**Kick-off: tray-carrying delivery robot for restaurants**

Our dealers keep losing restaurant customers who are short of floor staff. They want a self-driving robot that carries food from the pass to the table and dirty dishes back. Staff load it, pick a table on its screen and walk away. Guests take their plates from the sides or from behind. We plan 1,000 a year.

**Carrying**
- Three levels, 10 kg on each.
- Each level takes a 450 × 350 mm serving tray lying flat, with 160 mm clear above it.
- Loading surfaces between 300 and 900 mm from the floor.

**Moving**
- 1.2 m/s on level floor. Fully loaded, it stops from that speed within 0.6 m.
- Fully loaded, it climbs 5 degree ramps and crosses 10 mm door sills at 0.3 m/s.
- It passes along a 650 mm aisle and turns on the spot inside a 750 mm circle.
- No taller than 1,300 mm, so that staff see over it.
- At most 60 kg empty, so that two people can lift it into a van.

**Working day**
- 12 hours on a charge. Recharging by cord takes no more than 4 hours.
- Drinks will be spilled over it, and it is wiped with a wet cloth daily.
- An emergency stop within reach of a standing person. No single fault in that circuit may leave the drives powered.

**Dealers**
- One technician with hand tools changes the battery in 15 minutes, with the robot standing.

**Money**
- Factory cost of 3,200 euros, tooling included over three years.

Processes and suppliers are open.

---

**What the loads come to**

I aim for 51.5 kg empty, so 81.5 kg loaded. On a 5 degree ramp the weight pulls back with 81.5 × 9.81 × sin 5° = 70 N, and rolling drag at 2% adds 16 N. On 140 mm wheels that is 86 × 0.07 / 2 = 3.0 N m per wheel. Gaining 0.5 m/s² as well makes it 4.4 N m. Top speed is 1.2 / 0.07 = 17 rad/s, or 164 rpm.

The trays set the plan. A 450 × 350 mm serving tray needs a flat floor inside lips, so each tray is 500 × 426 mm outside. Its rear corners, 334 mm from the turning axis, fix the turning circle.

**Holding trays that guests reach from three sides**

Posts at both sides would carry the trays with little bending, but they would stand where guests reach in. I put one column in front and cantilever the trays behind it.

Three loads of 100 N act 234 mm behind the uprights' centre, which gives 70 N m. Two steel box tubes of 38.1 × 25.4 × 3 mm take it at about 21 MPa, at the section weakened by the screw and driver holes. Under each tray, two 19 mm square tubes take 100 N × 215 mm at 21 MPa.

The trays stand at 330, 560 and 790 mm. They are folded from 1.52 mm steel sheet. A moulded tray would be lighter, but it needs a large tool, and the cost aim decides for sheet.

**Seeing all round from under the trays**

A lidar on top would look over chair legs and low obstacles. I put it in an open gap between base and deck, from 178 to 211 mm high. Four aluminium blades, 48 × 12 mm, carry everything above. Each stands at a slant to the lidar and hides about 8 degrees; broadside it would hide about 15. Depth cameras in the base and neck look ahead for what lies below and above the lidar's plane.

**Driving in a base full of battery**

The battery is 150 mm wide and lies between the wheels. Between its steel holder and the suspension arm about 27 mm is left, too little for a gearmotor in line with the axle. So each wheel is a direct-drive hub motor of 5 N m rated and 13 N m peak torque, against 4.4 N m needed. It has no gears to wear or whine.

The shaft stands still and its flats take the torque. It overhangs its arm by 45 mm. With an estimated 149 N on the wheel, the bored and flatted section sees 149 × 45 / 404 = 17 MPa. The two ball bearings, 6002 and 6003, straddle the tyre's middle and are lightly loaded. Hub and cover are gravity die-cast aluminium, turned where bearings and magnets sit.

**Keeping grip on an uneven floor**

Six wheels on a rigid plate would leave a drive wheel hanging in a dip. A drive wheel pressed down by a spring alone gains little grip from payload. I join each drive wheel to a rear castor by a rocker. Its pivot lies 77 mm behind the axle, and the trailing castor touches 82 mm behind the pivot, so driving forward the wheel takes about 82 / 159 = 52% of the rocker's load, empty or full, apart from a light spring's few newtons. In reverse the castor swings round and leaves it 42 / 119 = 35%.

At friction 0.6 the two loaded wheels brake with 2 × 149 × 0.6 = 179 N. That is 2.2 m/s² and 0.33 m from full speed, before weight shifts forward.

The rocker swings 4 degrees down and 7 up, 15 mm at the wheel, between rubber buffers. A light spring and damper keep the castor down in a hard stop. The arm is milled from aluminium bar, and one piece serves both sides, which spares a second set of fixtures. It turns in plastic bushes on a 10 mm pin. The pin's fork is dowelled to the chassis so that the wheel runs straight.

**A floor plate with a step**

The front castors have 75 mm wheels for the sills and stand 100 mm high. A flat plate at that height would lift the battery by 39 mm. The 4.76 mm S355 plate therefore lies 61 mm up and steps over the castors.

**Covers, frames and brackets at 1,000 a year**

The visible shells are injection-moulded ABS or PC-ABS, and the light covers opal polycarbonate. They have 2.5 to 4 mm walls and draft, and most screws sit in wells or behind. Their ten moulds are spread over 3,000 robots; one side light cover fits left and right. Most of the hidden structure is laser-cut and folded sheet or sawn tube welded in a jig, which needs no moulds.

**Power, stopping and wiring**

A 25.6 V, 25 Ah lithium iron phosphate pack holds 640 Wh. At an average of 50 W that lasts 12.8 hours. An 8 A charger fills it in 25 / 8 = 3.1 hours through a 10 A socket.

The stop button has two contacts. One carries the coil current of two relays in series in the drive supply. The other tells the controller, which can also drop each coil. A stuck contact in the button therefore still leaves a way to cut power. The second relay also bridges the 22 ohm resistor through which the drive boards charge. That resistor would still pass up to 25.6 / 22 = 1.2 A if the first relay stuck. It needs a small relay in series with it, which isn't in the model yet. This must close only while the boards charge, and the stop button and the controller must cut its coil like the other two.

Motor leads leave through the hollow shafts with a slack loop. The cables between base and deck cross the lidar gap in two 29 mm bore conduits, which hide another 11 degrees each. Those for the head climb between the uprights.

Spills are kept out by 3 mm kerbs round the lidar, the conduits and the deck's openings, and by deck lids without vents that overhang their kerbs. The slots where the posts pass the base shell have no kerb, only a narrow gap. A mudguard covers each drive wheel, and the boards are coated.

**Building it and opening it again**

The hub motors and rockers are built on the bench, then fitted to the chassis plate. Battery holder, posts and base shell follow. Drive boards, lidar, battery and power board go in through a 156 × 99 mm hatch behind, as in service; the front castors go on from below. The welded upright frame bolts to the posts, then come deck shell, the column's rear shell, trays, the column's front shell, neck and head.

To change the battery, a technician removes four panel screws and two stop screws, unplugs the power board, takes it out with its stop and pulls the battery out by its handle.

**Check against the brief**

- Payload, three times 10 kg: met at rest; it adds about 21 MPa in uprights and tray arms, whose S235 yields at 235. Fatigue of their welds has to be worked out.
- Serving tray: met; 497 × 423 mm between the lips.
- Clear height: met; 207 mm between levels, and about 180 mm at the worst place, under the head.
- Loading height: met; 334 to 794 mm on the mats.
- Speed: met on the motor's figures; 150 W at 5 N m is 30 rad/s, and 17 are needed.
- Stopping in 0.6 m: to be tested; 0.33 m calculated, before weight shifts forward. That shift takes grip off the drive wheels, and has to be calculated first.
- Ramp: climbing met on torque, 4.4 of 5 N m; standing there without power missed, until the wheel brakes are worked out.
- Sill: to be tested. From a standstill, a 50 mm rear castor needs a push of 1.33 times its load to climb 10 mm, so momentum must help. Whether 0.3 m/s brings enough has to be worked out; if not, the rear castors need larger wheels.
- Aisle: met; 500 mm wide, 75 mm free each side.
- Turning circle: met; 668 mm.
- Height: met; 1,165 mm to the top of the stop button.
- Mass: not shown; the aim of 51.5 kg without the wheel brakes leaves 8.5 kg for them, but all pieces have yet to be added up.
- Running time: to be tested; 12.8 hours calculated without the wheel brakes' coils, if the average stays at 50 W. The bought electronics, without the loudspeakers, are rated at 39.5 W of that, so I still have to work out what driving and losses take.
- Charging: to be tested; 3.1 hours calculated.
- Spills and wiping: to be tested.
- Stop button within reach: met; its top is 1,165 mm up, and ISO 13850 asks for 600 to 1,700.
- Stop circuit, single fault: missed as drawn; with the first relay stuck, the resistor still feeds the drive boards. Once the small relay is in, it and the second open both paths, and with either of those stuck, the first does. If a button contact or the controller fails, the other still drops the coils.
- Battery change in 15 minutes: to be tested.
- Cost: not costed; parts, labour and moulds must be priced against the 3,200 euros before release. Sheet trays, shared left and right pieces and sawn tube frames serve it.

The weak spots are:
- It can't turn round inside a 650 mm aisle.
- There is no friction brake, so it must park on level floor. Stopped or without power on a ramp it could still roll away, so each drive wheel needs a spring-applied brake that closes whenever the robot stands or the drives lose power, and holds more than 70 × 0.07 / 2 = 2.5 N m. Its room in the hub, mass and cost have to be worked out, and both coils together may draw no more than 640 / 12 - 50 = 3.3 W on average.
- Loaded, going down a slippery 5 degree ramp, I estimate 1.1 m to stop from full speed; it has to go slower there. The controller must hold it to 0.5 m/s on every ramp in its map, which gives 1.1 × (0.5 / 1.2)² = 0.19 m and leaves a margin for floors with less grip than I assumed.
- A loaded robot that hits a sill above about 0.8 m/s may bend the chassis step for good. The controller must slow it to 0.3 m/s before every sill in its map; neither speed limit is in the model yet. A ramp or sill that the map lacks remains a risk: the depth cameras must find it in time, which has to be tested.
- The electronics in the deck are reached only after the lowest tray's four nuts are off.

The model that follows doesn't have the wheel brakes or the small relay yet. I won't release the robot until they are in.

design.py (build123d, millimetres) builds the pieces and their assembly, and ends with product, the parts list, where each made piece names the folder of its shop programs. Part 1 of 4:

FILE: design.py
"""Food delivery robot. It faces -y, so its own left side is +x; the origin is on the floor between the drive wheels."""

from functools import cache
from math import atan2, cos, degrees, hypot, pi, radians, sin, sqrt, tan

from build123d import *


SIDES = (1, -1)  # left, right
SHEET_16, SHEET_14, SHEET_12, PLATE_5, PLATE_6 = 1.52, 1.9, 2.66, 4.76, 6.35  # stock: 16, 14 and 12 gauge, 3/16 and 1/4 inch
BEND_SOFT, BEND_S355, BEND_S355_PLATE = 1, 1.5, 2  # inside radius of a bend, in thicknesses
CLEAR = {3: 3.4, 4: 4.5, 5: 5.5, 6: 6.6, 8: 9, 10: 10.5}  # ISO 273 clearance holes
PITCH = {3: 0.5, 4: 0.7, 5: 0.8, 6: 1, 8: 1.25, 10: 1.5}  # ISO 261 coarse threads

# Mouldings
WALL, THIN_WALL = 3, 2.5
DRAFT = 1.5
SEAM = 0.4
RIB = 1.7
CUP_D, CUP_WALL, CUP_FLOOR = 9, 1.8, 2.5  # the wells in which screw heads sit
BOSS_D, BOSS_PILOT = 7, 2.7  # for 3.5 thread-forming screws

# Base shell
BASE_LOW, BASE_TOP = 25, 178
BAND_D, BAND_TOP, BAND_STEP = 470, 45, 4
BASE_D, BASE_TOP_D, BASE_EDGE = 462, 452, 8
SCOOP = [(0, 136, 69), (12, 136, 69), (24, 141, 67), (36, 154, 58), (45, 177, 39), (53, 202, 18), (60, 216, 6), (68, 226, -3)]  # degrees from the front, radius where the slope starts, drop at the rim
SCOOP_CROWN, SCOOP_EDGE = 0.05, 4
NICHE_W, NICHE_LOW, NICHE_BACK = 92, 111, -207
SLOT_W, SLOT_H, SLOT_Z = 74, 9, 118
RECESS_W, RECESS_LOW, RECESS_Y, RECESS_WALL, RECESS_DRAFT = 188, 52, 204, 4, 1  # the flat behind, for the service panel
HATCH_W, HATCH_H, HATCH_Z = 156, 99, 113.5  # the battery slides out here
PANEL_W, PANEL_H, PANEL_SCREWS = 178, 116, (168, 88)
PANEL_HOLE_X, PANEL_HOLE_UP = 19, 34.5
SOCKET_HOLE, SWITCH_HOLE = 20.2, 23  # GX20 socket, round rocker switch
BASE_SCREWS = [(s * 56, y) for s in SIDES for y in (-62, 62)]
BASE_RIB_ANGLES, NOSE_RIB_ANGLES, BASE_RIB_R = (36, 144, 216, 324), (254, 286), 216  # ribs that stand on the chassis plate and on its raised nose
KERB_H, KERB_WALL = 3, 2.5  # rims that keep spills out of the openings in base and deck
SPRUE_D, BASE_SPRUE_Y = 6, 76  # each sprue is trimmed level with the kerbs, behind the lidar and under the lowest tray
GRILLE_HOLE, GRILLE_PITCH, GRILLE_RINGS = 4, 9, 3

# Posts across the lidar gap
POST_L, POST_W, POST_ANGLE = 48, 12, 35
POST_PLAY = 0.8  # in the mouldings that they pass
POST_X, POST_Y = 156, (-103, 107)
POST_PORTS = 34
HARNESS_X, HARNESS_Y, HARNESS_D = 120, 118, 34  # the harness climbs beside the rear posts
CONDUIT_D, CONDUIT_WALL = 32, 1.5  # each lead passes with its plug on

# Deck and its light ring
DECK_LOW, DECK_TOP, DECK_D, DECK_EDGE = 238, 302, 453, 18
DECK_PLATE_Z, DECK_PLATE_D = 243, 438
DECK_SCREWS = [(s * x, y) for s in SIDES for x, y in ((110, -120), (92, 160))]
LID_R, LID_X, LID_Y, LID_LAP, LID_SCREW_X = 204, 64, (-86, 108), 6, (100, 160)  # a lid over the computer and one over the controller
RING_LOW, RING_D, RING_INNER_D, RING_EDGE = 211, 412, 236, 10
RING_FLANGE_D, RING_SCREW_R = 208, 110
LED_RING_R, LED_W, LED_T, LED_PITCH, RING_LEAD_HOLE = 134, 10, 2, 16.5, 14

# Column
COLUMN_W, COLUMN_LOW, COLUMN_ARCH_Z = 242, 238, 832
COLUMN_FRONT, COLUMN_CROWN, COLUMN_EDGE = -237, 260, 26
COLUMN_SEAM, COLUMN_BACK, COLUMN_BACK_EDGE = -186, -164, 10
CHIN_R, CHIN_EDGE = 94, 4
COLUMN_SCREWS = [(s * 86, z) for s in SIDES for z in (385, 625, 850)]
COLUMN_JOIN = -196  # where the wells of a rear shell meet the bosses of a front shell
COLUMN_RIBS = (340, 470, 550, 700, 780)
BACK_SCREW_Z = (440, 670, 838)
LIGHT_X, LIGHT_LOW, LIGHT_TOP, LIGHT_R = 98, 400, 802, 26
LIGHT_LAP = 5
LED_STRIP_L = 380

# Trays
TRAY_W, TRAY_L, TRAY_FRONT = 500, 426, -162
TRAY_Z = (330, 560, 790)
LIP_H, LIP_CORNER, END_LIP_L, SIDE_LIP_L, TRAY_CORNER = 14, 4, 400, 330, 75
MAT_T, MAT_INSET = 2, 6

# Neck
NECK_W, NECK_LOW, NECK_TOP, NECK_EDGE = 114, 864, 979, 7
NECK_FRONT_LOW, NECK_FRONT_TOP = -232, -217.5
NECK_BACK, NECK_BACK_LOW = -160, 905
HOOD_FRONT, HOOD_TIP_Z, HOOD_TOP, HOOD_TILT = -247, 887, 899, 18
HOOD_SLOT_W, HOOD_SLOT_H = 86, 8
BADGE_W, BADGE_H, BADGE_Z, BADGE_RISE = 52, 54, 933, 1.2  # the raised panel round the fisheye lens
LENS_D = 10
NECK_SCREWS = [(s * 44, z) for s in SIDES for z in (920, 953)]

# Head
HEAD_W, HEAD_H, HEAD_Z = 288, 186, 1057
HEAD_SIDE_R, HEAD_TOP_R, HEAD_CORNER = 520, 1800, 46
FACE_Y, HEAD_LEAN = -212, 12
BEZEL_DEEP, BEZEL_EDGE, BEZEL_W, BEZEL_CHIN = 11, 4, 6, 7
HEAD_DEEP, HEAD_EDGE, HEAD_TAPER = 44, 24, 2.5
GLASS_T, GLUE = 2, 0.1
POD_W, POD_TOP, POD_CORNER = 180, 1148, 28
POD_LOW, POD_BACK_TOP, POD_BACK_LOW, POD_EDGE, POD_DRAFT = 974, -52, -146, 12, 0.6
STOP_X, CEILING_X, POD_HOLE_Y, POD_HOLE_D = 43, -45, -112, 16.2  # 16 mm panel holes
DISPLAY_W, DISPLAY_H, DISPLAY_T = 229, 149, 6  # 10.1 inch panel
HEAD_SCREW_X, HEAD_SCREW_Z, BEZEL_SCREW_Z = 125, (1003, 1111), (1018, 1051)

# Standard parts
CAP_HEAD = {4: (7, 3), 6: (10, 5), 8: (13, 6)}  # ISO 4762: head, key
BUTTON_HEAD = {3: (5.7, 1.65, 2), 4: (7.6, 2.2, 2.5), 5: (9.5, 2.75, 3), 6: (10.5, 3.3, 4)}  # ISO 7380: head, height, key
PAN_HEAD = {2.2: (4.2, 1.8), 2.9: (5.5, 2.4), 3: (5.6, 2.4), 3.5: (6.6, 2.9)}  # ISO 7045 and thread-forming screws: head, height
E_CLIP = {10: (8, 16, 1), 6: (5, 11, 0.7)}  # DIN 6799 by shaft: groove, outside, thickness
INNER_BEARING, OUTER_BEARING = (17, 35, 10, 22.8), (15, 32, 9, 20.4)  # 6003 and 6002: bore, outside, width, inner ring
BEARING_PRESS, SEAT_PLAY, END_PLAY = 0.02, 0.01, 0.2  # the outer rings turn: N7, with retaining compound against the warm aluminium's growth; the inner rings stand still, and slide on g6 seats
SEAL_D, SEAL_W = 30, 7  # DIN 3760
KEY_B, KEY_L, KEY_SHAFT, KEY_HUB = 6, 14, 3.5, 2.8  # DIN 6885 A
CIRCLIP_GROOVE, CIRCLIP_T, CIRCLIP_SLOT = 19, 1.2, 1.3  # DIN 471
BUSH_D, BUSH_L, BUSH_FLANGE_D, BUSH_FLANGE = 12, 10, 18, 1
NUT = {3: (5.5, 2.4, 4), 4: (7, 3.2, 5)}  # ISO 4032 and ISO 10511: flats, height, height with the nylon ring
RIVET_NUT, RIVET_HEAD = {4: (6, 9, 10), 5: (7, 10, 12)}, 1  # by thread: hole, head, length under it; height of the head
STANDOFF_H, CLINCH_D = 8, 4.2  # M3 clinch standoffs
SPACER_H, SPACER_D = 6, 7.1  # M4 clinch standoffs
CLINCH_NUT = (6.3, 1.5, 0.9)  # M3: body, its height, shank
DOWEL_D, DOWEL_L, DOWEL_PLAY = 4, 10, 0.03  # ISO 2338: tight in the fork, a slip fit in the chassis plate; both are reamed together at assembly
INSERT_D, INSERT_L = 4, 4  # M3 heat-set inserts
SAFETY_WASHER = (10, 6.4, 0.7)  # outside, bore, thickness
BUMPER_D, BUMPER_H, BUMPER_SQUEEZE = 12, 4, 0.4  # a stick-on rubber foot
PCB_T, PCB_HOLE = 1.6, 3.2

# Chassis
CHASSIS_Z, CHASSIS_D, CHASSIS_BACK = 61, 442, 197
CHASSIS_TOP = CHASSIS_Z + PLATE_5
DECK_PLATE_TOP = DECK_PLATE_Z + PLATE_5
WHEEL_CUT, ARM_CUT, LEAD_CUT = (144, -76, 78), (101, -36, 54), (84, -18, 16)  # from x, between two y
NOSE_Z, NOSE_W, NOSE_RISER_Y, NOSE_RELIEF = 100, 208, -105.5, (4, -89.5)  # the plate steps up over the front castors; corner radius and end of the reliefs beside the step
EAR_X, EAR_Y = 126, -145  # clear of the front castors' sweep
NOSE_TOP = NOSE_Z + PLATE_5
POST_WALL, POST_THREAD = 2.5, 14

# Castors
CASTOR_TRAIL, CASTOR_LEG = 20, 2
FRONT_CASTOR_X, FRONT_CASTOR_Y, FRONT_CASTOR_D, FRONT_CASTOR_W, FRONT_RACE_D = 68, -155, 75, 24, 44
CASTOR_PLATE, CASTOR_PLATE_T, CASTOR_HOLES = 60, 2.5, (46, 46)
CASTOR_Y, CASTOR_Z, CASTOR_D, CASTOR_W, CASTOR_RACE_D, CASTOR_CUT = 139, 70, 50, 18, 32, 42  # the rear pair, on the swing arms
CASTOR_STEM, CASTOR_STEM_L, CASTOR_HEX = 10, 15, (17, 8)

# Battery and its holder
BATTERY_W, BATTERY_L, BATTERY_H, BATTERY_Y, BATTERY_PLAY = 150, 230, 92, 27, 1.5
GRIP_W, GRIP_H, GRIP_DEEP, GRIP_Z, GRIP_BAR = 100, 52, 30, 54, 10  # the sunk handle in its rear end
PAD_W, PAD_L, PAD_T, PAD_SQUEEZE, PAD_PLAY = 40, 14, 6, 2, 1  # the stop holds it against the pad in front; those over it have play, so that it slides freely
TOP_PADS, END_PAD_Z = (110, 130), 84
BATTERY_FRONT, BATTERY_BACK = BATTERY_Y - BATTERY_L / 2, BATTERY_Y + BATTERY_L / 2
LID_UNDER = CHASSIS_TOP + BATTERY_H + PAD_PLAY + PAD_T
LID_TOP = LID_UNDER + SHEET_14
HOLDER_X, HOLDER_FRONT, HOLDER_BACK = BATTERY_W / 2 + BATTERY_PLAY, -80, 146
HOLDER_FOOT_Y, HOLDER_FOOT_W, HOLDER_FOOT_END, HOLDER_SCREW_X = (-42, 136), 20, 95, 87.5
TONGUE_W, TONGUE_H = 60, 24
ARCH_W, ARCH_TOP = 132, 157  # each drive board stands in an arch, and comes out through the battery's room with its plugs on
DRIVE_BRACKET_W, DRIVE_FOOT_PITCH, DRIVE_FOOT_GAP = 93, 76, 59
BACKSTOP_W, BACKSTOP_H, BACKSTOP_FOOT, BACKSTOP_SCREW = 150, 81, 50, (50, 42)

# Hub motor, along its own z, which points outboard from the middle of the tyre
TRACK, WHEEL_D, TYRE_W, TYRE_EDGE = 350, 140, 45, 6
AXLE_Z = WHEEL_D / 2
HUB_D, HUB_LIP_D, HUB_BORE, HUB_STEP_D = 120, 124, 102, 98
HUB_MOUTH, HUB_FLOOR, HUB_WEB, HUB_RIM, HUB_END = -TYRE_W / 2, 20, 4.5, 28, 35
HUB_BOSS_D, HUB_RELIEF_D, CAST_STOCK = 44, 26, 1.5
COVER_FLANGE, COVER_SPIGOT, COVER_WEB, COVER_END = 4, 3, 4, -32.5
COVER_PCD, COVER_SCREWS, COVER_THREAD, JACK_ANGLE = 111, 6, 9, 30
SHAFT_END, SHANK_D, FLATS_END, FLATS, LEAD_BORE = -72, 16.95, -45, 14, 7
COLLAR_D, COLLAR_LOW, COLLAR_TOP, SEAT_D, CARRIER_TOP = 22, -14.5, -3, 20, 13
STATOR_D, STACK_LOW, STACK_TOP, YOKE_D, YOKE_BORE, TEETH, TOOTH_W, COIL_END = 91, -9, 13, 66, 52, 27, 4, 4
MAGNET_LOW, MAGNET_TOP, MAGNET_T, AIR_GAP, POLES = -12, 14, 2.5, 0.5, 30
PILLAR_R, PILLAR_ANGLE = 29, 60
ENCODER_BORE, ENCODER_CARRIER, ENCODER_T, ENCODER_TRACK, ENCODER_POLES, POLE_L = 44, 0.5, 1.7, 7, 120, 2
ENCODER_R = ENCODER_POLES * POLE_L / (2 * pi)
HALL_BORE, HALL_D = 50, 99
LEAD_SLOT_L, LEAD_SLOT_W, SLEEVING = 9.5, 6.6, 0.4

# Suspension. Each swing arm is a rocker between a drive wheel and a rear castor, so that both take their share of the payload.
ARM_X, ARM_W, PIVOT_Y, PIVOT_Z, PIVOT_D = 117.5, 25, 77, 42, 10
DROOP, BUMP = -4, 7  # the drive wheel moves 15 mm, and the castor 12 the other way
AXLE_ALONG, AXLE_UP, CASTOR_ALONG, CASTOR_UP = -PIVOT_Y, AXLE_Z - PIVOT_Z, CASTOR_Y - PIVOT_Y, CASTOR_Z - PIVOT_Z  # along and up are measured from the pivot
ARM_BELLY, ARM_BACK = ((-33, -5), (-7, -11), (8, -11)), ((-29, 10), (-31, 30))  # the neck that passes under the chassis plate
ARM_NOSE, ARM_BLOCK, ARM_SEAT, ARM_FILLET = (16, -30), (29.5, 27), (11, 16), 7  # nose: end and root from the buffer and the axle; the others: half length, height
CAP_L, CAP_W, CAP_T, CAP_PITCH, CAP_GAP, CAP_THREAD = 52, 22.225, 12.7, 34, 0.5, 16
LUG_ALONG, LUG_UP, LUG_R, CLEVIS_W, CLEVIS_D, CLEVIS_AT = 24.5, 56, 9, 7, 63, (8.5, 72)
TOP_PIN_Z, TOP_PIN_D, TOP_PIN_THREAD, COLLAR_PIN_D, PIN_PLAY = 124, 6, 9, 12, 0.05
FORK_GAP, FORK_LEG, FORK_WEB, FORK_LOW, FORK_Y = 27.4, 10, 4.5, 25, (54, 88)
FORK_SCREW_Y, FORK_DOWEL_Y, FORK_THREAD = (60, 82), 71, 8.5
BUFFER_Y, BUFFER_D, BUFFER_H = -46, 15, 10
BUMP_Z, BUMP_WEB_Y, BUMP_W, BUMP_SCREW_Y, BUMP_PITCH = 123, -68, 30, -82, 15
GUARD_X, GUARD_END, GUARD_HALF, GUARD_TOP, GUARD_LOW = 140, 200, 78, 156, 72  # the mudguard: its wall's outer face, and its inside
GUARD_FOOT, GUARD_FOOT_W, GUARD_SCREW, GUARD_NOTCH = 98, 26, (187, 90), (28, 94)
DAMPER_L = hypot(PIVOT_Y + LUG_ALONG, TOP_PIN_Z - PIVOT_Z - LUG_UP)
DAMPER_D, DAMPER_ROD, DAMPER_NOSE, EYE_D, EYE_W, SPRING_SEAT_D = 16, 6, 36, 14, 6.6, 26
SPRING_D, SPRING_WIRE, SPRING_COILS, SPRING_FREE, SPRING_L, SPRING_START = 24, 2, 9, 67, 52, 19

# Upright frame and tray frames
TUBE_W, TUBE_H, TUBE_WALL = 38.1, 25.4, 3
UPRIGHT_X, UPRIGHT_BACK, UPRIGHT_TOP = 50, -170, 858
UPRIGHT_FRONT, UPRIGHT_Y = UPRIGHT_BACK - TUBE_H, UPRIGHT_BACK - TUBE_H / 2
BEAM_END, NECK_TUBE_TOP, KEY_HOLE = 140, 1032, 12
RUNG_Z, CLIP_SCREW_X, CLIP_D, CLIP_REACH = (500, UPRIGHT_TOP - TUBE_W / 2), 8.5, 12, 14
TRAY_TUBE, TRAY_TUBE_WALL, TRAY_ARM_X, CROSS_Y, CROSS_L = 19.05, 1.5, 80, 190, 484
ROOT_W, ROOT_BELOW, ROOT_ABOVE, ROOT_SCREWS = 190, 23, 30, (-12, 20)
STAY_Y, STUD_X, STUD_HOLE = -64, 224, 5  # a socket reaches the lowest tray's nuts past the deck's rim
NECK_TUBE_SCREW_Z, BRACKET_SCREW_X = 936, 8
BACK_SEAT, FRONT_SEAT = UPRIGHT_BACK + RIVET_HEAD, UPRIGHT_FRONT - RIVET_HEAD  # on the heads of the rivet nuts
HEAD_BOLT_Z, HEAD_FOLD_Z, WING_LOW, WING_TOP, DESK_HALF, DESK_RISE = (993, 1018), 1068, 1011, 1058, 52, 71
STRUT_W, STRUT_KNEE, STRUT_FLAT = 52, 1040, 28
HOOD_BRACKET_W, HOOD_SCREW_Z = 34, 917

# Sensors, computers and loudspeakers
LIDAR_D, LIDAR_H, LIDAR_BASE, LIDAR_EAR_R, LIDAR_EAR_T = 76, 41, 20, 44, 3
LIDAR_Z, LIDAR_NOTCH, DRIVER_HOLE = LID_UNDER - LIDAR_EAR_T, (24, 14), 9  # it hangs under the battery holder's lid, and a driver reaches it through the chassis plate
CAMERA_W, CAMERA_H, CAMERA_T, CAMERA_PITCH, CAMERA_PLUG_X = 80, 16, 14, 20, -28
BASE_CAMERA_Y, HOOD_CAMERA_DEPTH, WINDOW_T = -186, 20, 2
FOOT_L, FOOT_SCREW = 20, 12  # the feet of the small brackets
SPEAKER_W, SPEAKER_CUT, SPEAKER_PITCH, SPEAKER_DEEP, SPEAKER_FLANGE = 78, 73, 63, 34, 0.8
SPEAKER_ANGLE, SPEAKER_R, SPEAKER_Z, SPEAKER_FOOT_PITCH, SPEAKER_FOOT_GAP = 38, 210, 128, 73, 59
NAV_X, NAV_Y, NAV_W, NAV_L, NAV_H, NAV_FLANGE, NAV_HOLES = -130, 8, 110, 120, 38, 2, (90, 132)
NAV_PORT, NAV_PORT_Z, NAV_PORT_PITCH = (16, 13.5, 4), 16, 25  # three sockets in each end, under the fins
TABLET_W, TABLET_L, TABLET_T, TABLET_HOLES, TABLET_RISE = 100, 66, 12, (90, 56), 36
AERIAL_X, AERIAL_L, AERIAL_W = 40, 50, 12
STOP_HEAD_D, STOP_RISE, STOP_TRAVEL = 26, 18, 4

# Boards: size, hole pitches, and each socket's place on the board
POWER_Z, POWER_SIZE, POWER_HOLES = 108, (146, 74), (136, 64)
MAIN_FUSE, FUSE_PEG = (-34.5, -26), 2.4
POWER_PLUGS = {"battery": (-54, -26), "battery data": (-66, 8), "charger": (-54, -6), "left drive": (58, -24), "right drive": (58, -14), "switch": (-8, 6),
               "signals": (-45, 31), "computer": (-14, 31), "controller": (2, 31)}
DRIVE_Y, DRIVE_Z, DRIVE_SIZE, DRIVE_HOLES = 60, 121, (90, 66), (80, 56)
DRIVE_PLUGS = {"motor": (-45, 10), "sensor": (-45, -13), "power": (45, 10), "bus": (45, -13)}
CONTROL_X, CONTROL_SIZE, CONTROL_HOLES = 150, (84, 110), (74, 100)
CONTROL_PLUGS = {"supply": (-24, 48), "left bus": (-2, 48), "right bus": (-35, 34), "left speaker": (12, 48), "right speaker": (24, 48), "computer": (-35, 0),
                 "signals": (-27.5, 16.5), "head": (-35, -20), "stop": (-35, -35), "left strip": (-18, -48), "right strip": (-3, -48), "ring": (12, -48)}
SOCKET_H = 8
PIN_PITCH = {"battery": 7.2, "charger": 3.96, "switch": 5}  # XT60, JST VH, JST NV
BATTERY_LEAD_X, FEED_Z = -31, 105  # where the battery's wires leave it, and the level at which the drives' leads turn in


UP, DOWN = (Align.CENTER, Align.CENTER, Align.MIN), (Align.CENTER, Align.CENTER, Align.MAX)
TO_BACK, TO_FRONT, TO_LEFT, FLIP = (-90, 0, 0), (90, 0, 0), (0, 90, 0), (180, 0, 0)  # turns that point a piece's z that way
FAR = 600  # reach of a cut that goes right through


def slope(angle):
    return tan(radians(angle))


def across(y):
    """The upright plane at y, seen from the front: x to the right, z up, its normal forward."""
    return Plane.XZ.offset(-y)


def tapered(d, length, draft=DRAFT):
    """A pin along z that widens from d by its draft."""
    with BuildPart() as pin:
        Cone(d / 2, d / 2 + length * slope(draft), length, align=UP)
    return pin.part


def add_wells(places, depth, screw_d):
    """Screw wells in the moulding that is being built. Each place is the outer face of a well's floor, with z toward its mouth."""
    with BuildPart(mode=Mode.PRIVATE) as hollow:
        add(Pos(0, 0, CUP_FLOOR) * tapered(CUP_D, depth, 1))
        add(Pos(0, 0, -1) * tapered(screw_d, CUP_FLOOR + 2, 1))
    add([place * tapered(CUP_D + 2 * CUP_WALL, depth - 1, 1) for place in places])
    add([place * hollow.part for place in places], mode=Mode.SUBTRACT)


def boss(length, d=BOSS_D, pilot=BOSS_PILOT, cored=None):
    """A screw boss from its free end at z = 0 to its root."""
    with BuildPart() as pillar:
        add(tapered(d, length, 0.6))
        Cone(pilot / 2 + 0.05, pilot / 2 - 0.1, cored or length, align=UP, mode=Mode.SUBTRACT)
    return pillar.part


def bent_section(t, *points, bend=BEND_SOFT):
    """The edge of a sheet whose middle runs through the points; bend is the inside radius in thicknesses."""
    with BuildSketch() as section:
        for side in (Side.LEFT, Side.RIGHT):
            with BuildLine():
                FilletPolyline(*points, radius=(bend + 0.5) * t)
                offset(amount=t / 2, side=side)
            make_face()
    return section.sketch


def turned(*profile):
    """A body of revolution about z from its half section, given as (radius, z)."""
    with BuildPart() as body:
        with BuildSketch(Plane.XZ):
            Polygon(*profile, align=None)
        revolve(axis=Axis.Z)
    return body.part


def tapped_hole(d, depth):
    """A blind thread down from z = 0, with the drilled hole under it."""
    core, drilled = (d - PITCH[d]) / 2, depth + 3 * PITCH[d]
    return turned((0, 0), (0, -drilled - core * slope(20)), (core, -drilled), (core, -depth), (d / 2, -depth), (d / 2, 0))


def grid(pitch, x=0, y=0):
    return [(x + sx * pitch[0] / 2, y + sy * pitch[1] / 2) for sy in (-1, 1) for sx in SIDES]


def ring_of(radius, count, start=0):
    return [(radius * cos(radians(start + 360 * k / count)), radius * sin(radians(start + 360 * k / count))) for k in range(count)]


def post_places(z=0):
    return [Location((sx * POST_X, y, z), (0, 0, sx * sy * (90 - POST_ANGLE))) for sy, y in zip((-1, 1), POST_Y) for sx in SIDES]


def post_ports():
    return [tuple((place * Pos(s * POST_PORTS / 2, 0)).position)[:2] for place in post_places() for s in SIDES]


HARNESS = [(s * HARNESS_X, HARNESS_Y) for s in SIDES]


# ---------------------------------------------------------------- base and deck


def scoop(inset):
    """What the sloping front takes off the base."""
    rim = BASE_D / 2 - 2
    with BuildPart() as cutter:
        for angle, start, drop in [(-a, r, d) for a, r, d in SCOOP[:0:-1]] + SCOOP:
            run, fall = rim - start, max(drop / (rim - start), 0.5)
            top = Vector(start - 12, BASE_TOP + 12 * fall * 0.55 - 1.25 * inset)
            low = Vector(rim + 14, BASE_TOP - drop - 14 * fall * 1.25 - 1.25 * inset)
            crown = (top + low) / 2 + Vector(top.Y - low.Y, low.X - top.X) * SCOOP_CROWN
            with BuildSketch(Plane.XZ.rotated((0, 0, angle - 90))):
                with BuildLine():
                    ThreePointArc(top, crown, low)
                    Polyline(low, (low.X, BASE_TOP + 20), (top.X, BASE_TOP + 20), top)
                make_face()
        loft()
    return cutter.part


@cache
def base_body(inset=0):
    """The solid base; with an inset, the room inside it, open below."""
    low = BASE_LOW - bool(inset)
    with BuildPart() as body:
        with BuildSketch(Plane.XZ) as half:
            Polygon((0, low), (BAND_D / 2 - inset, low), (BAND_D / 2 - 0.6 - inset, BAND_TOP - inset / 3), (BASE_D / 2 - inset, BAND_TOP + BAND_STEP - inset / 3),
                    (BASE_TOP_D / 2 - inset, BASE_TOP - inset), (0, BASE_TOP - inset), align=None)
            fillet(half.vertices().group_by(Axis.Y)[-1].sort_by(Axis.X)[-1], BASE_EDGE - inset)
            fillet(half.vertices().filter_by_position(Axis.Y, BAND_TOP - 2, BAND_TOP + BAND_STEP + 1), 1.5)
        revolve(axis=Axis.Z)
        add(scoop(inset), mode=Mode.SUBTRACT)
        if not inset:
            fillet(body.faces().filter_by(GeomType.BSPLINE).sort_by(SortBy.AREA)[-1].edges(), SCOOP_EDGE)
        for width, floor, middle, wall, draft in ((NICHE_W, NICHE_LOW, NICHE_BACK - 30, WALL, DRAFT), (RECESS_W, RECESS_LOW, RECESS_Y + 30, RECESS_WALL, RECESS_DRAFT)):
            with BuildSketch(Plane.XY.offset(floor - inset)):
                with Locations((0, middle)):
                    RectangleRounded(width + 2 * inset, 60 + 2 * inset * (wall / WALL - slope(draft)), 4 + inset)
            extrude(amount=BASE_TOP - floor + 10, taper=-draft, mode=Mode.SUBTRACT)
    return body.part


PANEL = Location((0, RECESS_Y, RECESS_LOW), (RECESS_DRAFT - 90, 0, 0)) * Pos(0, RECESS_LOW - HATCH_Z)  # on the rear flat; z looks back, y down
PANEL_INSERTS = [PANEL * Pos(x, y) for x, y in grid(PANEL_SCREWS)]


def niche_place(depth=0):
    """At the middle of the sensor slot, z pointing forward."""
    return Location((0, NICHE_BACK, NICHE_LOW), (90 - DRAFT, 0, 0)) * Pos(0, SLOT_Z - NICHE_LOW, -depth)


def base_openings():
    """The sensor slot in front; the battery's hatch, the inserts' holes and the loudspeaker grilles behind."""
    with BuildPart() as front:
        with BuildSketch(across(NICHE_BACK + WALL + 1)):
            with Locations((0, SLOT_Z)):
                RectangleRounded(SLOT_W, SLOT_H, 4)
        extrude(amount=WALL + 3, taper=-DRAFT)
    with BuildPart() as hatch:
        with BuildSketch(Plane(PANEL).offset(-RECESS_WALL - 1)):
            RectangleRounded(HATCH_W, HATCH_H, 3)
        extrude(amount=RECESS_WALL + 2, taper=-2)
        with Locations(*PANEL_INSERTS):
            Cylinder(INSERT_D / 2, 2 * RECESS_WALL + 2)
    rear = list(hatch.solids())
    for s in SIDES:
        for ring in range(GRILLE_RINGS + 1):
            count = max(6 * ring, 1)
            for turn in [radians(360 * k / count) for k in range(count)]:
                x = s * (BASE_TOP_D / 2 * sin(radians(SPEAKER_ANGLE)) + ring * GRILLE_PITCH * cos(turn) * cos(radians(SPEAKER_ANGLE)))
                inside = (x, sqrt((BASE_TOP_D / 2 - WALL - 2) ** 2 - x**2), SPEAKER_Z + ring * GRILLE_PITCH * sin(turn))
                rear.append(Location(inside, TO_BACK) * tapered(GRILLE_HOLE - 0.3, 16, 1))
    return [front.part], rear


BASE_WELL_Z = LID_UNDER + SPACER_H
BASE_WELLS = [Pos(x, y, BASE_WELL_Z) for x, y in BASE_SCREWS]


def make_base_shell():
    with BuildPart() as room:
        add(base_body(WALL))
        for angles, foot in ((BASE_RIB_ANGLES, CHASSIS_TOP), (NOSE_RIB_ANGLES, NOSE_TOP)):
            with BuildSketch(Plane.XY.offset(foot)):
                with Locations(*[Rot(0, 0, angle) * Pos(BASE_RIB_R + 10, 0) for angle in angles]):
                    Rectangle(20, 1.2)
            extrude(amount=BASE_TOP - foot, taper=-0.5, mode=Mode.SUBTRACT)
    with BuildPart() as shell:
        add(base_body())
        add(room.part, mode=Mode.SUBTRACT)
        add_wells(BASE_WELLS, BASE_TOP - BASE_WELL_Z, CLEAR[4])
        for places, bore in ((HARNESS, CONDUIT_D + GLUE), ([(0, 0)], LIDAR_D + 2)):  # the conduits' sockets and the lidar's kerb
            with Locations(*[(x, y, BASE_TOP) for x, y in places]):
                Cone(bore / 2 + KERB_WALL, bore / 2 + KERB_WALL - KERB_H * slope(DRAFT), KERB_H, align=UP)
                add(tapered(bore, KERB_H, 0.6), mode=Mode.SUBTRACT)
        add(Location((0, BASE_SPRUE_Y, BASE_TOP + KERB_H), FLIP) * tapered(SPRUE_D, KERB_H))
        with BuildSketch(Plane.XY.offset(BASE_TOP - 14)):
            with Locations(*post_places()):
                SlotOverall(POST_L + 2 * POST_PLAY, POST_W + 2 * POST_PLAY)
            with Locations(*HARNESS):
                Circle(CONDUIT_D / 2 - CONDUIT_WALL)
            Circle(LIDAR_D / 2 + 0.5)
        extrude(amount=15, taper=-1, mode=Mode.SUBTRACT)
        add(sum(base_openings(), []), mode=Mode.SUBTRACT)
    return shell.part


def make_service_panel():
    with BuildPart() as panel:
        with BuildSketch():
            RectangleRounded(PANEL_W, PANEL_H, 5)
            with GridLocations(*PANEL_SCREWS, 2, 2):
                Circle(CLEAR[3] / 2, mode=Mode.SUBTRACT)
            for s, d in zip(SIDES, (SOCKET_HOLE, SWITCH_HOLE)):
                with Locations((s * PANEL_HOLE_X, -PANEL_HOLE_UP)):
                    Circle(d / 2, mode=Mode.SUBTRACT)
        extrude(amount=SHEET_16)
    return panel.part


@cache
def deck_body(inset=0, low=DECK_LOW):
    with BuildPart() as body:
        with BuildSketch(Plane.XZ) as half:
            Polygon((0, low), (DECK_D / 2 - inset + (DECK_LOW - low) * slope(DRAFT), low), (DECK_D / 2 - inset - (DECK_TOP - DECK_LOW) * slope(DRAFT), DECK_TOP - inset), (0, DECK_TOP - inset), align=None)
            fillet(half.vertices().group_by(Axis.Y)[-1].sort_by(Axis.X)[-1], DECK_EDGE - inset)
        revolve(axis=Axis.Z)
    return body.part


DECK_WELLS = [Pos(x, y, DECK_PLATE_TOP) for x, y in DECK_SCREWS]
LID_Z = DECK_TOP + KERB_H
LIDS = [Pos(0, 0, LID_Z), Location((0, 0, LID_Z + SHEET_16), (0, 180, 0))]  # the right one is the left one turned over
LID_HOLES = [(x, y + s * LID_LAP) for s, y in zip(SIDES, LID_Y) for x in LID_SCREW_X]
LID_INSERTS = [Pos(s * x, y, LID_Z) for s in SIDES for x, y in LID_HOLES]


def lid_outline(inset=0):
    """The left deck lid; with an inset, what lies under it."""
    with BuildSketch() as outline:
        Circle(LID_R - inset)
        with Locations((LID_X + inset, sum(LID_Y) / 2)):
            Rectangle(FAR, LID_Y[1] - LID_Y[0] - 2 * inset, align=(Align.MIN, Align.CENTER), mode=Mode.INTERSECT)
        fillet(outline.vertices().filter_by(lambda v: abs(v.Y) > 1), 10 - inset)
    return outline.sketch


def make_deck_lid():
    """Under the lowest tray. It has no vents, and overhangs its kerb, so that spills drip off outside it."""
    with BuildPart() as lid:
        with BuildSketch():
            add(lid_outline())
            with Locations(*LID_HOLES):
                Circle(CLEAR[3] / 2, mode=Mode.SUBTRACT)
        extrude(amount=SHEET_16)
    return lid.part


def deck_openings(grow=0):
    """Under the two lids, and where the uprights and the harness pass."""
    with BuildSketch() as openings:
        add(lid_outline(LID_LAP - grow))
        mirror(about=Plane.YZ)
        with Locations((0, UPRIGHT_Y)):
            RectangleRounded(2 * UPRIGHT_X + TUBE_W + 4 + 2 * grow, TUBE_H + 5 + 2 * grow, 3 + grow)
    return openings.sketch


def make_deck_shell():
    with BuildPart() as shell:
        add(deck_body())
        with BuildSketch(Plane.XY.offset(LID_Z)):
            add(deck_openings(KERB_WALL))
        extrude(amount=-KERB_H - WALL + 0.5, taper=-DRAFT)
        add(Location((0, 0, LID_Z), FLIP) * tapered(SPRUE_D, KERB_H))
        add(deck_body(WALL, DECK_LOW - 1), mode=Mode.SUBTRACT)
        add_wells(DECK_WELLS, DECK_TOP - DECK_PLATE_TOP, CLEAR[4])
        with BuildSketch(Plane.XY.offset(DECK_TOP - 8)):
            add(deck_openings())
        extrude(amount=9 + KERB_H, taper=-1, mode=Mode.SUBTRACT)
        with Locations(*LID_INSERTS):
            add(Rot(*FLIP) * tapered(2 * INSERT_D, KERB_H + WALL, 1))
            Cylinder(INSERT_D / 2, 4 * INSERT_L, mode=Mode.SUBTRACT)
    return shell.part


def ring_body(inset=0):
    """The light ring's channel; with an inset, the room in it, open above."""
    top, lean = DECK_PLATE_Z + bool(inset), (DECK_PLATE_Z - RING_LOW) * slope(6)
    with BuildPart() as body:
        with BuildSketch(Plane.XZ) as half:
            Polygon((RING_INNER_D / 2 + inset, top), (RING_INNER_D / 2 + inset + lean, RING_LOW + inset), (RING_D / 2 - inset - lean, RING_LOW + inset),
                    (RING_D / 2 - inset, DECK_PLATE_Z - 2), (RING_D / 2 - inset, top), align=None)
            fillet(half.vertices().group_by(Axis.Y)[0], RING_EDGE - inset)
        revolve(axis=Axis.Z)
    return body.part


def ring_notches():
    """Room for the posts, open to the rim, and for the harness."""
    with BuildPart() as notches:
        with BuildSketch(Plane.XY.offset(DECK_PLATE_Z + 1)):
            with Locations(*[place * Pos(12 if place.position.X > 0 else -12, 0) for place in post_places()]):
                SlotOverall(POST_L + 24 + 2 * POST_PLAY, POST_W + 2 * POST_PLAY)
            with Locations(*HARNESS):
                Circle(HARNESS_D / 2 + 1)
        extrude(amount=RING_LOW - DECK_PLATE_Z - 2, taper=-1)
    return notches.part


def make_ring_diffuser():
    with BuildPart() as ring:
        add(ring_body())
        with BuildSketch(Plane.XY.offset(DECK_PLATE_Z)):  # screw flange
            Circle(RING_INNER_D / 2 + 1.5)
            Circle(RING_FLANGE_D / 2, mode=Mode.SUBTRACT)
            with PolarLocations(RING_SCREW_R, 4, 45):
                Circle(CLEAR[4] / 2, mode=Mode.SUBTRACT)
        extrude(amount=-THIN_WALL)
        add(ring_body(THIN_WALL), mode=Mode.SUBTRACT)
        add(ring_notches(), mode=Mode.SUBTRACT)
    return ring.part


# ---------------------------------------------------------------- column


def column_bar(inset, low, front):
    """The front or the rear half of the column from low up: one section, run straight and then round the arch. An inset one reaches past the seam."""
    rim = COLUMN_SEAM + (1 if front else -1) * bool(inset)
    face = COLUMN_FRONT + inset if front else COLUMN_BACK - inset
    side, lean = COLUMN_W / 2 - inset, 80 * slope(DRAFT)
    with BuildSketch() as section:
        end = COLUMN_SEAM + (-80 if front else 80)
        past = slope(DRAFT) * bool(inset)
        Polygon(*[(-side - past, rim), (-side + lean, end), (side - lean, end), (side + past, rim)][:: 1 if front else -1], align=None)
        if front:
            with Locations((0, COLUMN_FRONT + COLUMN_CROWN)):
                Circle(COLUMN_CROWN - inset, mode=Mode.INTERSECT)
        else:
            with Locations((0, face)):
                Rectangle(FAR, FAR, align=(Align.CENTER, Align.MAX), mode=Mode.INTERSECT)
        fillet(section.vertices().filter_by(lambda v: abs(v.Y - rim) > 1 and abs(v.X) > 1), (COLUMN_EDGE if front else COLUMN_BACK_EDGE) - inset)
    with BuildPart() as bar:
        with BuildSketch(Plane.XY.offset(COLUMN_ARCH_Z)):
            add(section.sketch)
            split(bisect_by=Plane.YZ)
        revolve(axis=Axis((0, 0, COLUMN_ARCH_Z), (0, -1, 0)), revolution_arc=180)
        with BuildSketch(Plane.XY.offset(low)):
            add(section.sketch)
        extrude(amount=COLUMN_ARCH_Z - low)
    return bar.part


@cache
def column_front_body(inset=0):
    with BuildPart() as chin:
        with BuildSketch(across(COLUMN_SEAM + 2)):
            with Locations((0, COLUMN_LOW - 1 + inset)):
                RectangleRounded(COLUMN_W + 14 - 2 * inset, 2 * FAR, CHIN_R - inset, align=(Align.CENTER, Align.MIN))
        extrude(amount=60, taper=DRAFT)
    with BuildPart() as body:
        add(column_bar(inset, COLUMN_LOW - 10, True))
        add(chin.part, mode=Mode.INTERSECT)
        if not inset:
            under = body.edges().filter_by(lambda e: e.bounding_box().max.Z < COLUMN_LOW + CHIN_R and e.bounding_box().size.X > 0.1)
            fillet(under.filter_by(lambda e: e.center().Y < COLUMN_SEAM - 1 and e.geom_type != GeomType.BEZIER), CHIN_EDGE)
    return body.part


def light_window(grow=0, draft=0.55):
    """The outline of the left light strip, as a prism through the column's front."""
    with BuildPart() as prism:
        with BuildSketch(across(COLUMN_SEAM + 2)):
            with Locations((LIGHT_X - grow, (LIGHT_LOW + LIGHT_TOP) / 2)):
                RectangleRounded(80, LIGHT_TOP - LIGHT_LOW + 2 * grow, LIGHT_R + grow, align=(Align.MIN, Align.CENTER))
        extrude(amount=50, taper=-draft)
    return prism.part


def column_front_notches():
    return [light_window(), Rot(0, 180, 0) * Pos(0, 0, -LIGHT_LOW - LIGHT_TOP) * light_window(), neck_notch(NECK_LOW, True)]


def neck_notch(low, front):
    """Where the neck passes through a column shell."""
    with BuildPart() as prism:
        with BuildSketch(across(COLUMN_SEAM + (2 if front else -2))):
            with Locations((0, low - SEAM)):
                RectangleRounded(NECK_W + 2 * SEAM - 0.1, 150, NECK_EDGE + SEAM, align=(Align.CENTER, Align.MIN))
        extrude(amount=60 if front else -30, taper=-0.6)
    return prism.part


def make_column_front():
    with BuildPart() as inside:
        with Locations(*[Location((x, COLUMN_JOIN, z), TO_FRONT) for x, z in COLUMN_SCREWS]):
            add(boss(40, cored=22.5))
        for z in COLUMN_RIBS:
            with BuildSketch(across(COLUMN_FRONT + 22)):
                with Locations((0, z)):
                    Rectangle(2 * (LIGHT_X - 14), RIB - 0.4)
            extrude(amount=25, taper=-0.6)
        add(column_front_body(WALL / 2), mode=Mode.INTERSECT)
    with BuildPart() as shell:
        add(column_front_body())
        add(column_front_body(WALL), mode=Mode.SUBTRACT)
        add(deck_body(-SEAM, DECK_LOW - 20), mode=Mode.SUBTRACT)
        add(inside.part)
        add(column_front_notches(), mode=Mode.SUBTRACT)
    return shell.part


DIFFUSER_WALL = WALL + 0.6


def make_side_diffuser():
    """Flush in the column's edge, with a lap that is bonded behind the front shell. Built about its middle, so that one piece serves both sides."""
    low, top = LIGHT_LOW - 20, LIGHT_TOP + 20
    with BuildPart() as lap:
        with BuildSketch(across(COLUMN_SEAM - 10)):
            with Locations((LIGHT_X, (low + top) / 2)):
                RectangleRounded(2 * LIGHT_LAP, LIGHT_TOP - LIGHT_LOW - 2 * LIGHT_R, 2)
        extrude(amount=40, taper=-0.55)
        add(column_bar(WALL + GLUE, low, True), mode=Mode.INTERSECT)
        add(column_bar(WALL + GLUE + 1.5, low - 1, True), mode=Mode.SUBTRACT)
    with BuildPart() as flush:
        add(column_bar(0, low, True))
        add(light_window(-SEAM / 2, -0.55), mode=Mode.INTERSECT)
        add(column_bar(DIFFUSER_WALL, low - 1, True), mode=Mode.SUBTRACT)
        add(lap.part)
    with BuildPart() as diffuser:
        with Locations((0, 0, -(low + top) / 2)):
            add(flush.part)
    return diffuser.part


COLUMN_WELLS = [Location((x, COLUMN_JOIN, z), TO_BACK) for x, z in COLUMN_SCREWS]
BACK_WELLS = [Location((s * UPRIGHT_X, BACK_SEAT, z), TO_BACK) for s in SIDES for z in BACK_SCREW_Z]


def make_column_rear():
    with BuildPart() as shell:
        add(column_bar(0, DECK_TOP - 20, False))
        add(column_bar(WALL, DECK_TOP - 21, False), mode=Mode.SUBTRACT)
        add(deck_body(-SEAM, DECK_LOW - 20), mode=Mode.SUBTRACT)
        add_wells(COLUMN_WELLS, COLUMN_BACK - COLUMN_JOIN, 3.9)
        add_wells(BACK_WELLS, COLUMN_BACK - BACK_SEAT, CLEAR[4])
        with BuildSketch(across(COLUMN_BACK - WALL - 1)):
            for z in TRAY_Z:  # windows for the root plates; the lowest is open below
                below = ROOT_BELOW + (20 if z == TRAY_Z[0] else 0)
                with Locations((0, z - below - 0.5)):
                    RectangleRounded(ROOT_W + 1, below + ROOT_ABOVE + 1, 3.5, align=(Align.CENTER, Align.MIN))
        extrude(amount=-WALL - 2, taper=-DRAFT, mode=Mode.SUBTRACT)
        add(neck_notch(NECK_BACK_LOW, False), mode=Mode.SUBTRACT)
    return shell.part


# ---------------------------------------------------------------- neck

NECK_LEAN = degrees(atan2(NECK_FRONT_TOP - NECK_FRONT_LOW, NECK_TOP - HOOD_TOP))
BADGE_Y = NECK_FRONT_LOW + (BADGE_Z - HOOD_TOP) * slope(NECK_LEAN)
HOOD_SLOT_Z = (NECK_LOW + HOOD_TIP_Z) / 2 + 1.5
HOOD_FACE = Location((0, HOOD_FRONT + (HOOD_TIP_Z - HOOD_SLOT_Z) * slope(HOOD_TILT), HOOD_SLOT_Z), (90 + HOOD_TILT, 0, 0))  # z looks ahead and down
FISHEYE_BOARD_Y, FISHEYE_HOLES = -211, 28  # 32 mm camera board


def neck_wall_y(z):
    return NECK_FRONT_LOW + THIN_WALL + (z - HOOD_TOP) * slope(NECK_LEAN)


def neck_prism(inset, low, depth):
    """The neck's outline, drafted away from the seam: forward for a positive depth."""
    past = bool(inset) * (1 if depth > 0 else -1)
    with BuildPart() as prism:
        with BuildSketch(across(COLUMN_SEAM + past)):
            with Locations((0, low + inset)):
                RectangleRounded(NECK_W - 2 * inset, 200, NECK_EDGE - inset, align=(Align.CENTER, Align.MIN))
        extrude(amount=depth + past, taper=0.6)
    return prism.part


def neck_rim(front, past=0):
    """The plane of a neck cover's open top, which falls away from the seam for draft."""
    return Plane(Location((0, COLUMN_SEAM, NECK_TOP + past), (1 if front else -1, 0, 0)))


@cache
def neck_front_body(inset=0):
    with BuildPart() as body:
        with BuildSketch(Plane.YZ) as side:
            Polygon((COLUMN_SEAM + 20, NECK_LOW - 20), (COLUMN_SEAM + 20, NECK_TOP + 40), (NECK_FRONT_TOP + 40 * slope(NECK_LEAN), NECK_TOP + 40), (NECK_FRONT_LOW, HOOD_TOP),
                    (HOOD_FRONT, HOOD_TIP_Z), (HOOD_FRONT + (HOOD_TIP_Z - NECK_LOW + 20) * slope(HOOD_TILT), NECK_LOW - 20), align=None)
            fillet(side.vertices().filter_by_position(Axis.Y, HOOD_TIP_Z - 1, HOOD_TOP + 1), 5.5)
            if inset:
                offset(amount=-inset)
        extrude(amount=NECK_W, both=True)
        add(neck_prism(inset, NECK_LOW, 70), mode=Mode.INTERSECT)
        split(bisect_by=neck_rim(True, bool(inset)), keep=Keep.BOTTOM)
        if not inset:
            front = body.faces().filter_by(lambda f: f.normal_at().Y < -0.3)
            fillet([e for e in front.edges() if sum(e in f.edges() for f in front) == 1 and e.center().Z < NECK_TOP - 3], 4)
    return body.part


def make_neck_front():
    with BuildPart() as inside:
        for x, z in NECK_SCREWS:
            add(Location((x, COLUMN_JOIN - 8, z), TO_FRONT) * boss(35, cored=COLUMN_JOIN - 8 - neck_wall_y(z)))
        with Locations(Location((0, FISHEYE_BOARD_Y, BADGE_Z), TO_FRONT)):
            with GridLocations(FISHEYE_HOLES, FISHEYE_HOLES, 2, 2):
                add(boss(25, 4.6, 1.7, 11))
        add(neck_front_body(THIN_WALL / 2), mode=Mode.INTERSECT)
    with BuildPart() as cover:
        add(neck_front_body())
        with BuildSketch(Plane(Location((0, BADGE_Y, BADGE_Z), (90 - NECK_LEAN, 0, 0))).offset(-0.5)):
            RectangleRounded(BADGE_W + 1, BADGE_H + 1, 5)
        extrude(amount=BADGE_RISE + 0.5, taper=35)
        add(neck_front_body(THIN_WALL), mode=Mode.SUBTRACT)
        add(inside.part)
        add(Location((0, BADGE_Y + 5, BADGE_Z), TO_FRONT) * tapered(LENS_D + SEAM, 10), mode=Mode.SUBTRACT)
        with BuildSketch(across(HOOD_FACE.position.Y + 5)):
            with Locations((0, HOOD_SLOT_Z)):
                RectangleRounded(HOOD_SLOT_W, HOOD_SLOT_H, 3)
        extrude(amount=10, taper=-DRAFT, mode=Mode.SUBTRACT)
        add(hood_floor_notch(), mode=Mode.SUBTRACT)  # for the neck tube and the harness
    return cover.part


@cache
def neck_rear_body(inset=0):
    with BuildPart() as body:
        add(neck_prism(inset, NECK_BACK_LOW, COLUMN_SEAM - NECK_BACK + inset))
        fillet(body.faces().sort_by(Axis.Y)[-1].edges(), 4 - inset)
        split(bisect_by=neck_rim(False, bool(inset)), keep=Keep.BOTTOM)
    return body.part


NECK_WELLS = [Location((x, COLUMN_JOIN - 8, z), TO_BACK) for x, z in NECK_SCREWS]
NECK_TUBE_WELL = Location((0, BACK_SEAT, NECK_TUBE_SCREW_Z), TO_BACK)


def neck_way(width, end, low, top, way=-1):
    """A notch through a floor, open to the front, or with way = 1 to the rear."""
    with BuildPart() as notch:
        with BuildSketch(Plane.XY.offset(low)) as plan:
            Polygon((way * width / 2, end), (way * (width / 2 + 1), end + way * 80), (-way * (width / 2 + 1), end + way * 80), (-way * width / 2, end), align=None)
            fillet(plan.vertices().filter_by_position(Axis.Y, end - 1, end + 1), 4)
        extrude(amount=top - low)
    return notch.part


def hood_floor_notch():
    return neck_way(NECK_W - 4 * NECK_EDGE, UPRIGHT_FRONT - 20, NECK_LOW - 3, NECK_LOW + 6, 1)


def neck_floor_notch():
    return neck_way(NECK_W - 4 * NECK_EDGE, UPRIGHT_BACK + 1, NECK_BACK_LOW - 3, NECK_BACK_LOW + 6)


def head_floor_notch():
    return neck_way(NECK_W + 2 * SEAM, NECK_BACK + 1, HEAD_Z - HEAD_H / 2 - 5, NECK_TOP + 1)


def make_neck_rear():
    with BuildPart() as cover:
        add(neck_rear_body())
        add(neck_rear_body(THIN_WALL), mode=Mode.SUBTRACT)
        add_wells(NECK_WELLS, NECK_BACK - COLUMN_JOIN + 8, 3.9)
        add_wells([NECK_TUBE_WELL], NECK_BACK - BACK_SEAT, CLEAR[4])
        add(neck_floor_notch(), mode=Mode.SUBTRACT)  # for the neck tube and the harness
    return cover.part


# ---------------------------------------------------------------- head


def face_plane(depth=0):
    """Parallel to the leaning face, depth behind it along y; its normal looks forward."""
    return Plane(Location((0, FACE_Y + depth, HEAD_Z), (90 - HEAD_LEAN, 0, 0)))


def face_y(z, depth=0):
    return FACE_Y + depth + (z - HEAD_Z) * slope(HEAD_LEAN)


def head_outline(inset=0, chin=0):
    """Four flat arcs with round corners, in the plane of the face; chin raises the lower one."""
    half_h = HEAD_H / 2 / cos(radians(HEAD_LEAN))
    with BuildSketch() as outline:
        Rectangle(2 * HEAD_W, 2 * HEAD_H)
        for s in SIDES:
            with Locations(Location((s * (HEAD_W / 2 - HEAD_SIDE_R), 0), 90)):
                Circle(HEAD_SIDE_R - inset, mode=Mode.INTERSECT)
            with Locations((0, s * (half_h - HEAD_TOP_R) + chin * (s < 0))):
                Circle(HEAD_TOP_R - inset, mode=Mode.INTERSECT)
        fillet(outline.vertices(), HEAD_CORNER - inset)
    return outline.sketch


def head_slice(*rows, chin=0):
    """A ruled body through outlines of the head; a row is (depth, inset)."""
    with BuildPart() as body:
        for depth, inset in rows:
            with BuildSketch(face_plane(depth)):
                add(head_outline(inset, chin))
        loft(ruled=True)
    return body.part


LEDGE_FRONT = GLASS_T + 0.2
LEDGE_BACK = LEDGE_FRONT + 2

HEAD_JOIN = [Location((s * HEAD_SCREW_X, face_y(z, BEZEL_DEEP + 9), z), TO_BACK) for s in SIDES for z in HEAD_SCREW_Z]
BRACKET_Y = FRONT_SEAT - SHEET_12
BEZEL_BOSSES = [Location((s * HEAD_SCREW_X, BRACKET_Y, z), TO_BACK) for s in SIDES for z in BEZEL_SCREW_Z]


def make_head_bezel():
    with BuildPart() as bezel:
        add(head_slice((0, 0.4), (BEZEL_DEEP, 0)))
        fillet(bezel.faces().sort_by(face_plane().location.z_axis)[-1].edges(), BEZEL_EDGE)
        add(head_slice((LEDGE_BACK, WALL + 0.2), (BEZEL_DEEP + 1, WALL - 0.1)), mode=Mode.SUBTRACT)
        add(head_slice((-1, BEZEL_W - 0.2), (LEDGE_FRONT, BEZEL_W), chin=BEZEL_CHIN), mode=Mode.SUBTRACT)  # rebate for the glass
        with BuildSketch(across(face_y(HEAD_Z - HEAD_H / 2))):  # window for the display
            with Locations((0, HEAD_Z + BEZEL_CHIN / 2 - 0.5)):
                RectangleRounded(DISPLAY_W + 4, DISPLAY_H + 2, 3)
        extrude(amount=-60, taper=0.6, mode=Mode.SUBTRACT)
        for place in HEAD_JOIN + BEZEL_BOSSES:
            length = place.position.Y - face_y(place.position.Z, LEDGE_BACK - 1)
            add(place * Rot(*FLIP) * boss(length, 6, 2.3, length - 0.5))
    return bezel.part


POD_START = face_y(POD_TOP, BEZEL_DEEP)
POD_ROOF = Location((0, POD_START, POD_TOP), (-POD_DRAFT, 0, 0))


def roof_place(x, depth=0):
    """On the roof of the pod, where the stop button and the ceiling camera stand."""
    return POD_ROOF * Pos(x, POD_HOLE_Y - POD_START, -depth)


POD_LEAN = degrees(atan2(POD_BACK_TOP - POD_BACK_LOW, POD_TOP - POD_LOW))
POD_BACK = Location((0, (POD_BACK_TOP + POD_BACK_LOW) / 2, (POD_TOP + POD_LOW) / 2), (-90 - POD_LEAN, 0, 0))  # z looks back and down


@cache
def head_rear_body(inset=0):
    """The pillow behind the bezel, and on it the pod whose level roof carries the stop button."""
    rim = BEZEL_DEEP - bool(inset)
    with BuildPart() as pod:
        with BuildSketch(across(POD_START - 50)):
            grow = 50 * slope(POD_DRAFT) - inset
            with Locations((0, (POD_TOP + POD_LOW) / 2)):
                RectangleRounded(POD_W + 2 * grow, POD_TOP - POD_LOW + 2 * grow, POD_CORNER + grow)
        extrude(amount=-200, taper=POD_DRAFT)
        split(bisect_by=Plane(POD_BACK).offset(-inset), keep=Keep.BOTTOM)
        fillet(pod.faces().sort_by(POD_BACK.z_axis)[-1].edges(), POD_EDGE - inset)
        split(bisect_by=face_plane(BEZEL_DEEP + 5), keep=Keep.BOTTOM)
    with BuildPart() as body:
        add(head_slice((rim, inset), (BEZEL_DEEP + HEAD_DEEP - inset, HEAD_TAPER + inset)))
        fillet(body.faces().sort_by(face_plane().location.z_axis)[0].edges(), HEAD_EDGE - inset)
        add(pod.part)
    return body.part


def make_head_rear():
    """All but its roof is."""
    with BuildPart() as room:
        add(head_rear_body(WALL))
        with Locations(*HEAD_JOIN):
            add(tapered(CUP_D - 1.5 + 2 * CUP_WALL, HEAD_DEEP, 1), mode=Mode.SUBTRACT)
    with BuildPart() as shell:
        add(head_rear_body())
        add(room.part, mode=Mode.SUBTRACT)
        with Locations(*HEAD_JOIN):
            add(Pos(0, 0, 2) * tapered(CUP_D - 1.5, HEAD_DEEP, 1), mode=Mode.SUBTRACT)
            add(Pos(0, 0, -1) * tapered(3.2, 4, 1), mode=Mode.SUBTRACT)
        add(head_floor_notch(), mode=Mode.SUBTRACT)  # the neck enters here
        with Locations(*[roof_place(x).position for x in (STOP_X, CEILING_X)]):
            Cylinder(POD_HOLE_D / 2, 3 * WALL, mode=Mode.SUBTRACT)
    return shell.part


def make_face_glass():
    with BuildPart() as glass:
        with BuildSketch():
            add(head_outline(BEZEL_W + 0.6, BEZEL_CHIN))
        extrude(amount=GLASS_T)
        chamfer(glass.edges().group_by(Axis.Z)[-1], 0.3)
    return glass.part


# ---------------------------------------------------------------- standard parts


def hexagon(flats, height):
    with BuildPart() as prism:
        with BuildSketch():
            RegularPolygon(flats / 2, 6, major_radius=False)
        extrude(amount=height)
    return prism.part


def shank(d, length, tip=0.12):
    return [(d / 2, 0), (d / 2, tip * d - length), (d / 2 - min(tip, 0.4) * d, -length), (0, -length)]


@cache
def make_cap_screw(d, length):
    head, key = CAP_HEAD[d]
    with BuildPart() as screw:
        add(turned((0, d), (head / 2 - 0.1 * d, d), (head / 2, 0.9 * d), (head / 2, 0), *shank(d, length)))
        add(Pos(0, 0, 0.45 * d) * hexagon(key, d), mode=Mode.SUBTRACT)
    return screw.part


@cache
def make_button_screw(d, length):
    head, height, key = BUTTON_HEAD[d]
    with BuildPart() as screw:
        add(turned((0, height), (0.27 * head, height), (0.45 * head, 0.4 * height), (head / 2, 0.15 * height), (head / 2, 0), *shank(d, length)))
        add(Pos(0, 0, 0.4 * height) * hexagon(key, d), mode=Mode.SUBTRACT)
    return screw.part


@cache
def make_pan_screw(d, length):
    """M3, or one that forms its own thread in plastic."""
    head, height = PAN_HEAD[d]
    with BuildPart() as screw:
        add(turned((0, height), (0.3 * head, height), (head / 2, 0.5 * height), (head / 2, 0), *shank(d, length, 0.12 if d in PITCH else 0.8)))
        with BuildSketch(Plane.XY.offset(0.45 * height)):
            for turn in (0, 90):
                Rectangle(0.5 * head, 0.12 * head, rotation=turn)
        extrude(amount=height, mode=Mode.SUBTRACT)
    return screw.part


@cache
def make_nut(d, locking=True):
    flats, height, with_ring = NUT[d]
    with BuildPart() as nut:
        add(hexagon(flats, height))
        if locking:
            with Locations((0, 0, height)):
                Cone(0.47 * flats, 0.4 * flats, with_ring - height, align=UP)
        Hole(d / 2)
    return nut.part


def make_clinch_nut():
    """M3; it stands on the sheet at z = 0."""
    body, height, shank_l = CLINCH_NUT
    with BuildPart() as nut:
        Cylinder(body / 2, height, align=UP)
        Cylinder(CLINCH_D / 2, shank_l, align=DOWN)
        Hole(1.5)
    return nut.part


def make_dowel():
    with BuildPart() as dowel:
        Cylinder(DOWEL_D / 2, DOWEL_L, align=UP)
        chamfer(dowel.edges().filter_by(GeomType.CIRCLE), 0.4)
    return dowel.part


def make_sleeve(outside, bore, length):
    """A spacer, a washer, a clinch standoff, a bearing's ring or a fitted spring."""
    with BuildPart() as sleeve:
        Cylinder(outside / 2, length, align=UP)
        Hole(bore / 2)
    return sleeve.part


@cache
def make_rivet_nut(d):
    """The top of its head is z = 0; drawn without the collar that setting folds"""
    hole, head, length = RIVET_NUT[d]
    r, neck, end = hole / 2, d / 2 + 0.3, -RIVET_HEAD - length
    with BuildPart() as nut:
        add(turned((neck, 0), (head / 2, 0), (head / 2, -RIVET_HEAD), (r, -RIVET_HEAD), (r, end + 0.4), (r - 0.4, end), (d / 2, end), (d / 2, end + d + 0.5), (neck, end + d + 0.5)))
    return nut.part


@cache
def make_stud(d, length):
    with BuildPart() as stud:
        add(turned((0, 0), (d / 2, 0), (d / 2, length - 0.12 * d), (0.38 * d, length), (0, length)))
    return stud.part


def make_insert():
    with BuildPart() as insert:
        Cylinder(INSERT_D / 2, INSERT_L, align=DOWN)
        Hole(1.5)
    return insert.part


def make_rubber_foot():
    with BuildPart() as foot:
        Cone(0.42 * BUMPER_D, BUMPER_D / 2, BUMPER_H, align=DOWN)
    return foot.part


def make_standoff():
    """Brass, M3 male and female."""
    with BuildPart() as standoff:
        add(hexagon(5.5, STANDOFF_H))
        Cylinder(1.5, 6, align=DOWN)
        with Locations((0, 0, STANDOFF_H)):
            Hole(1.5, 6)
    return standoff.part
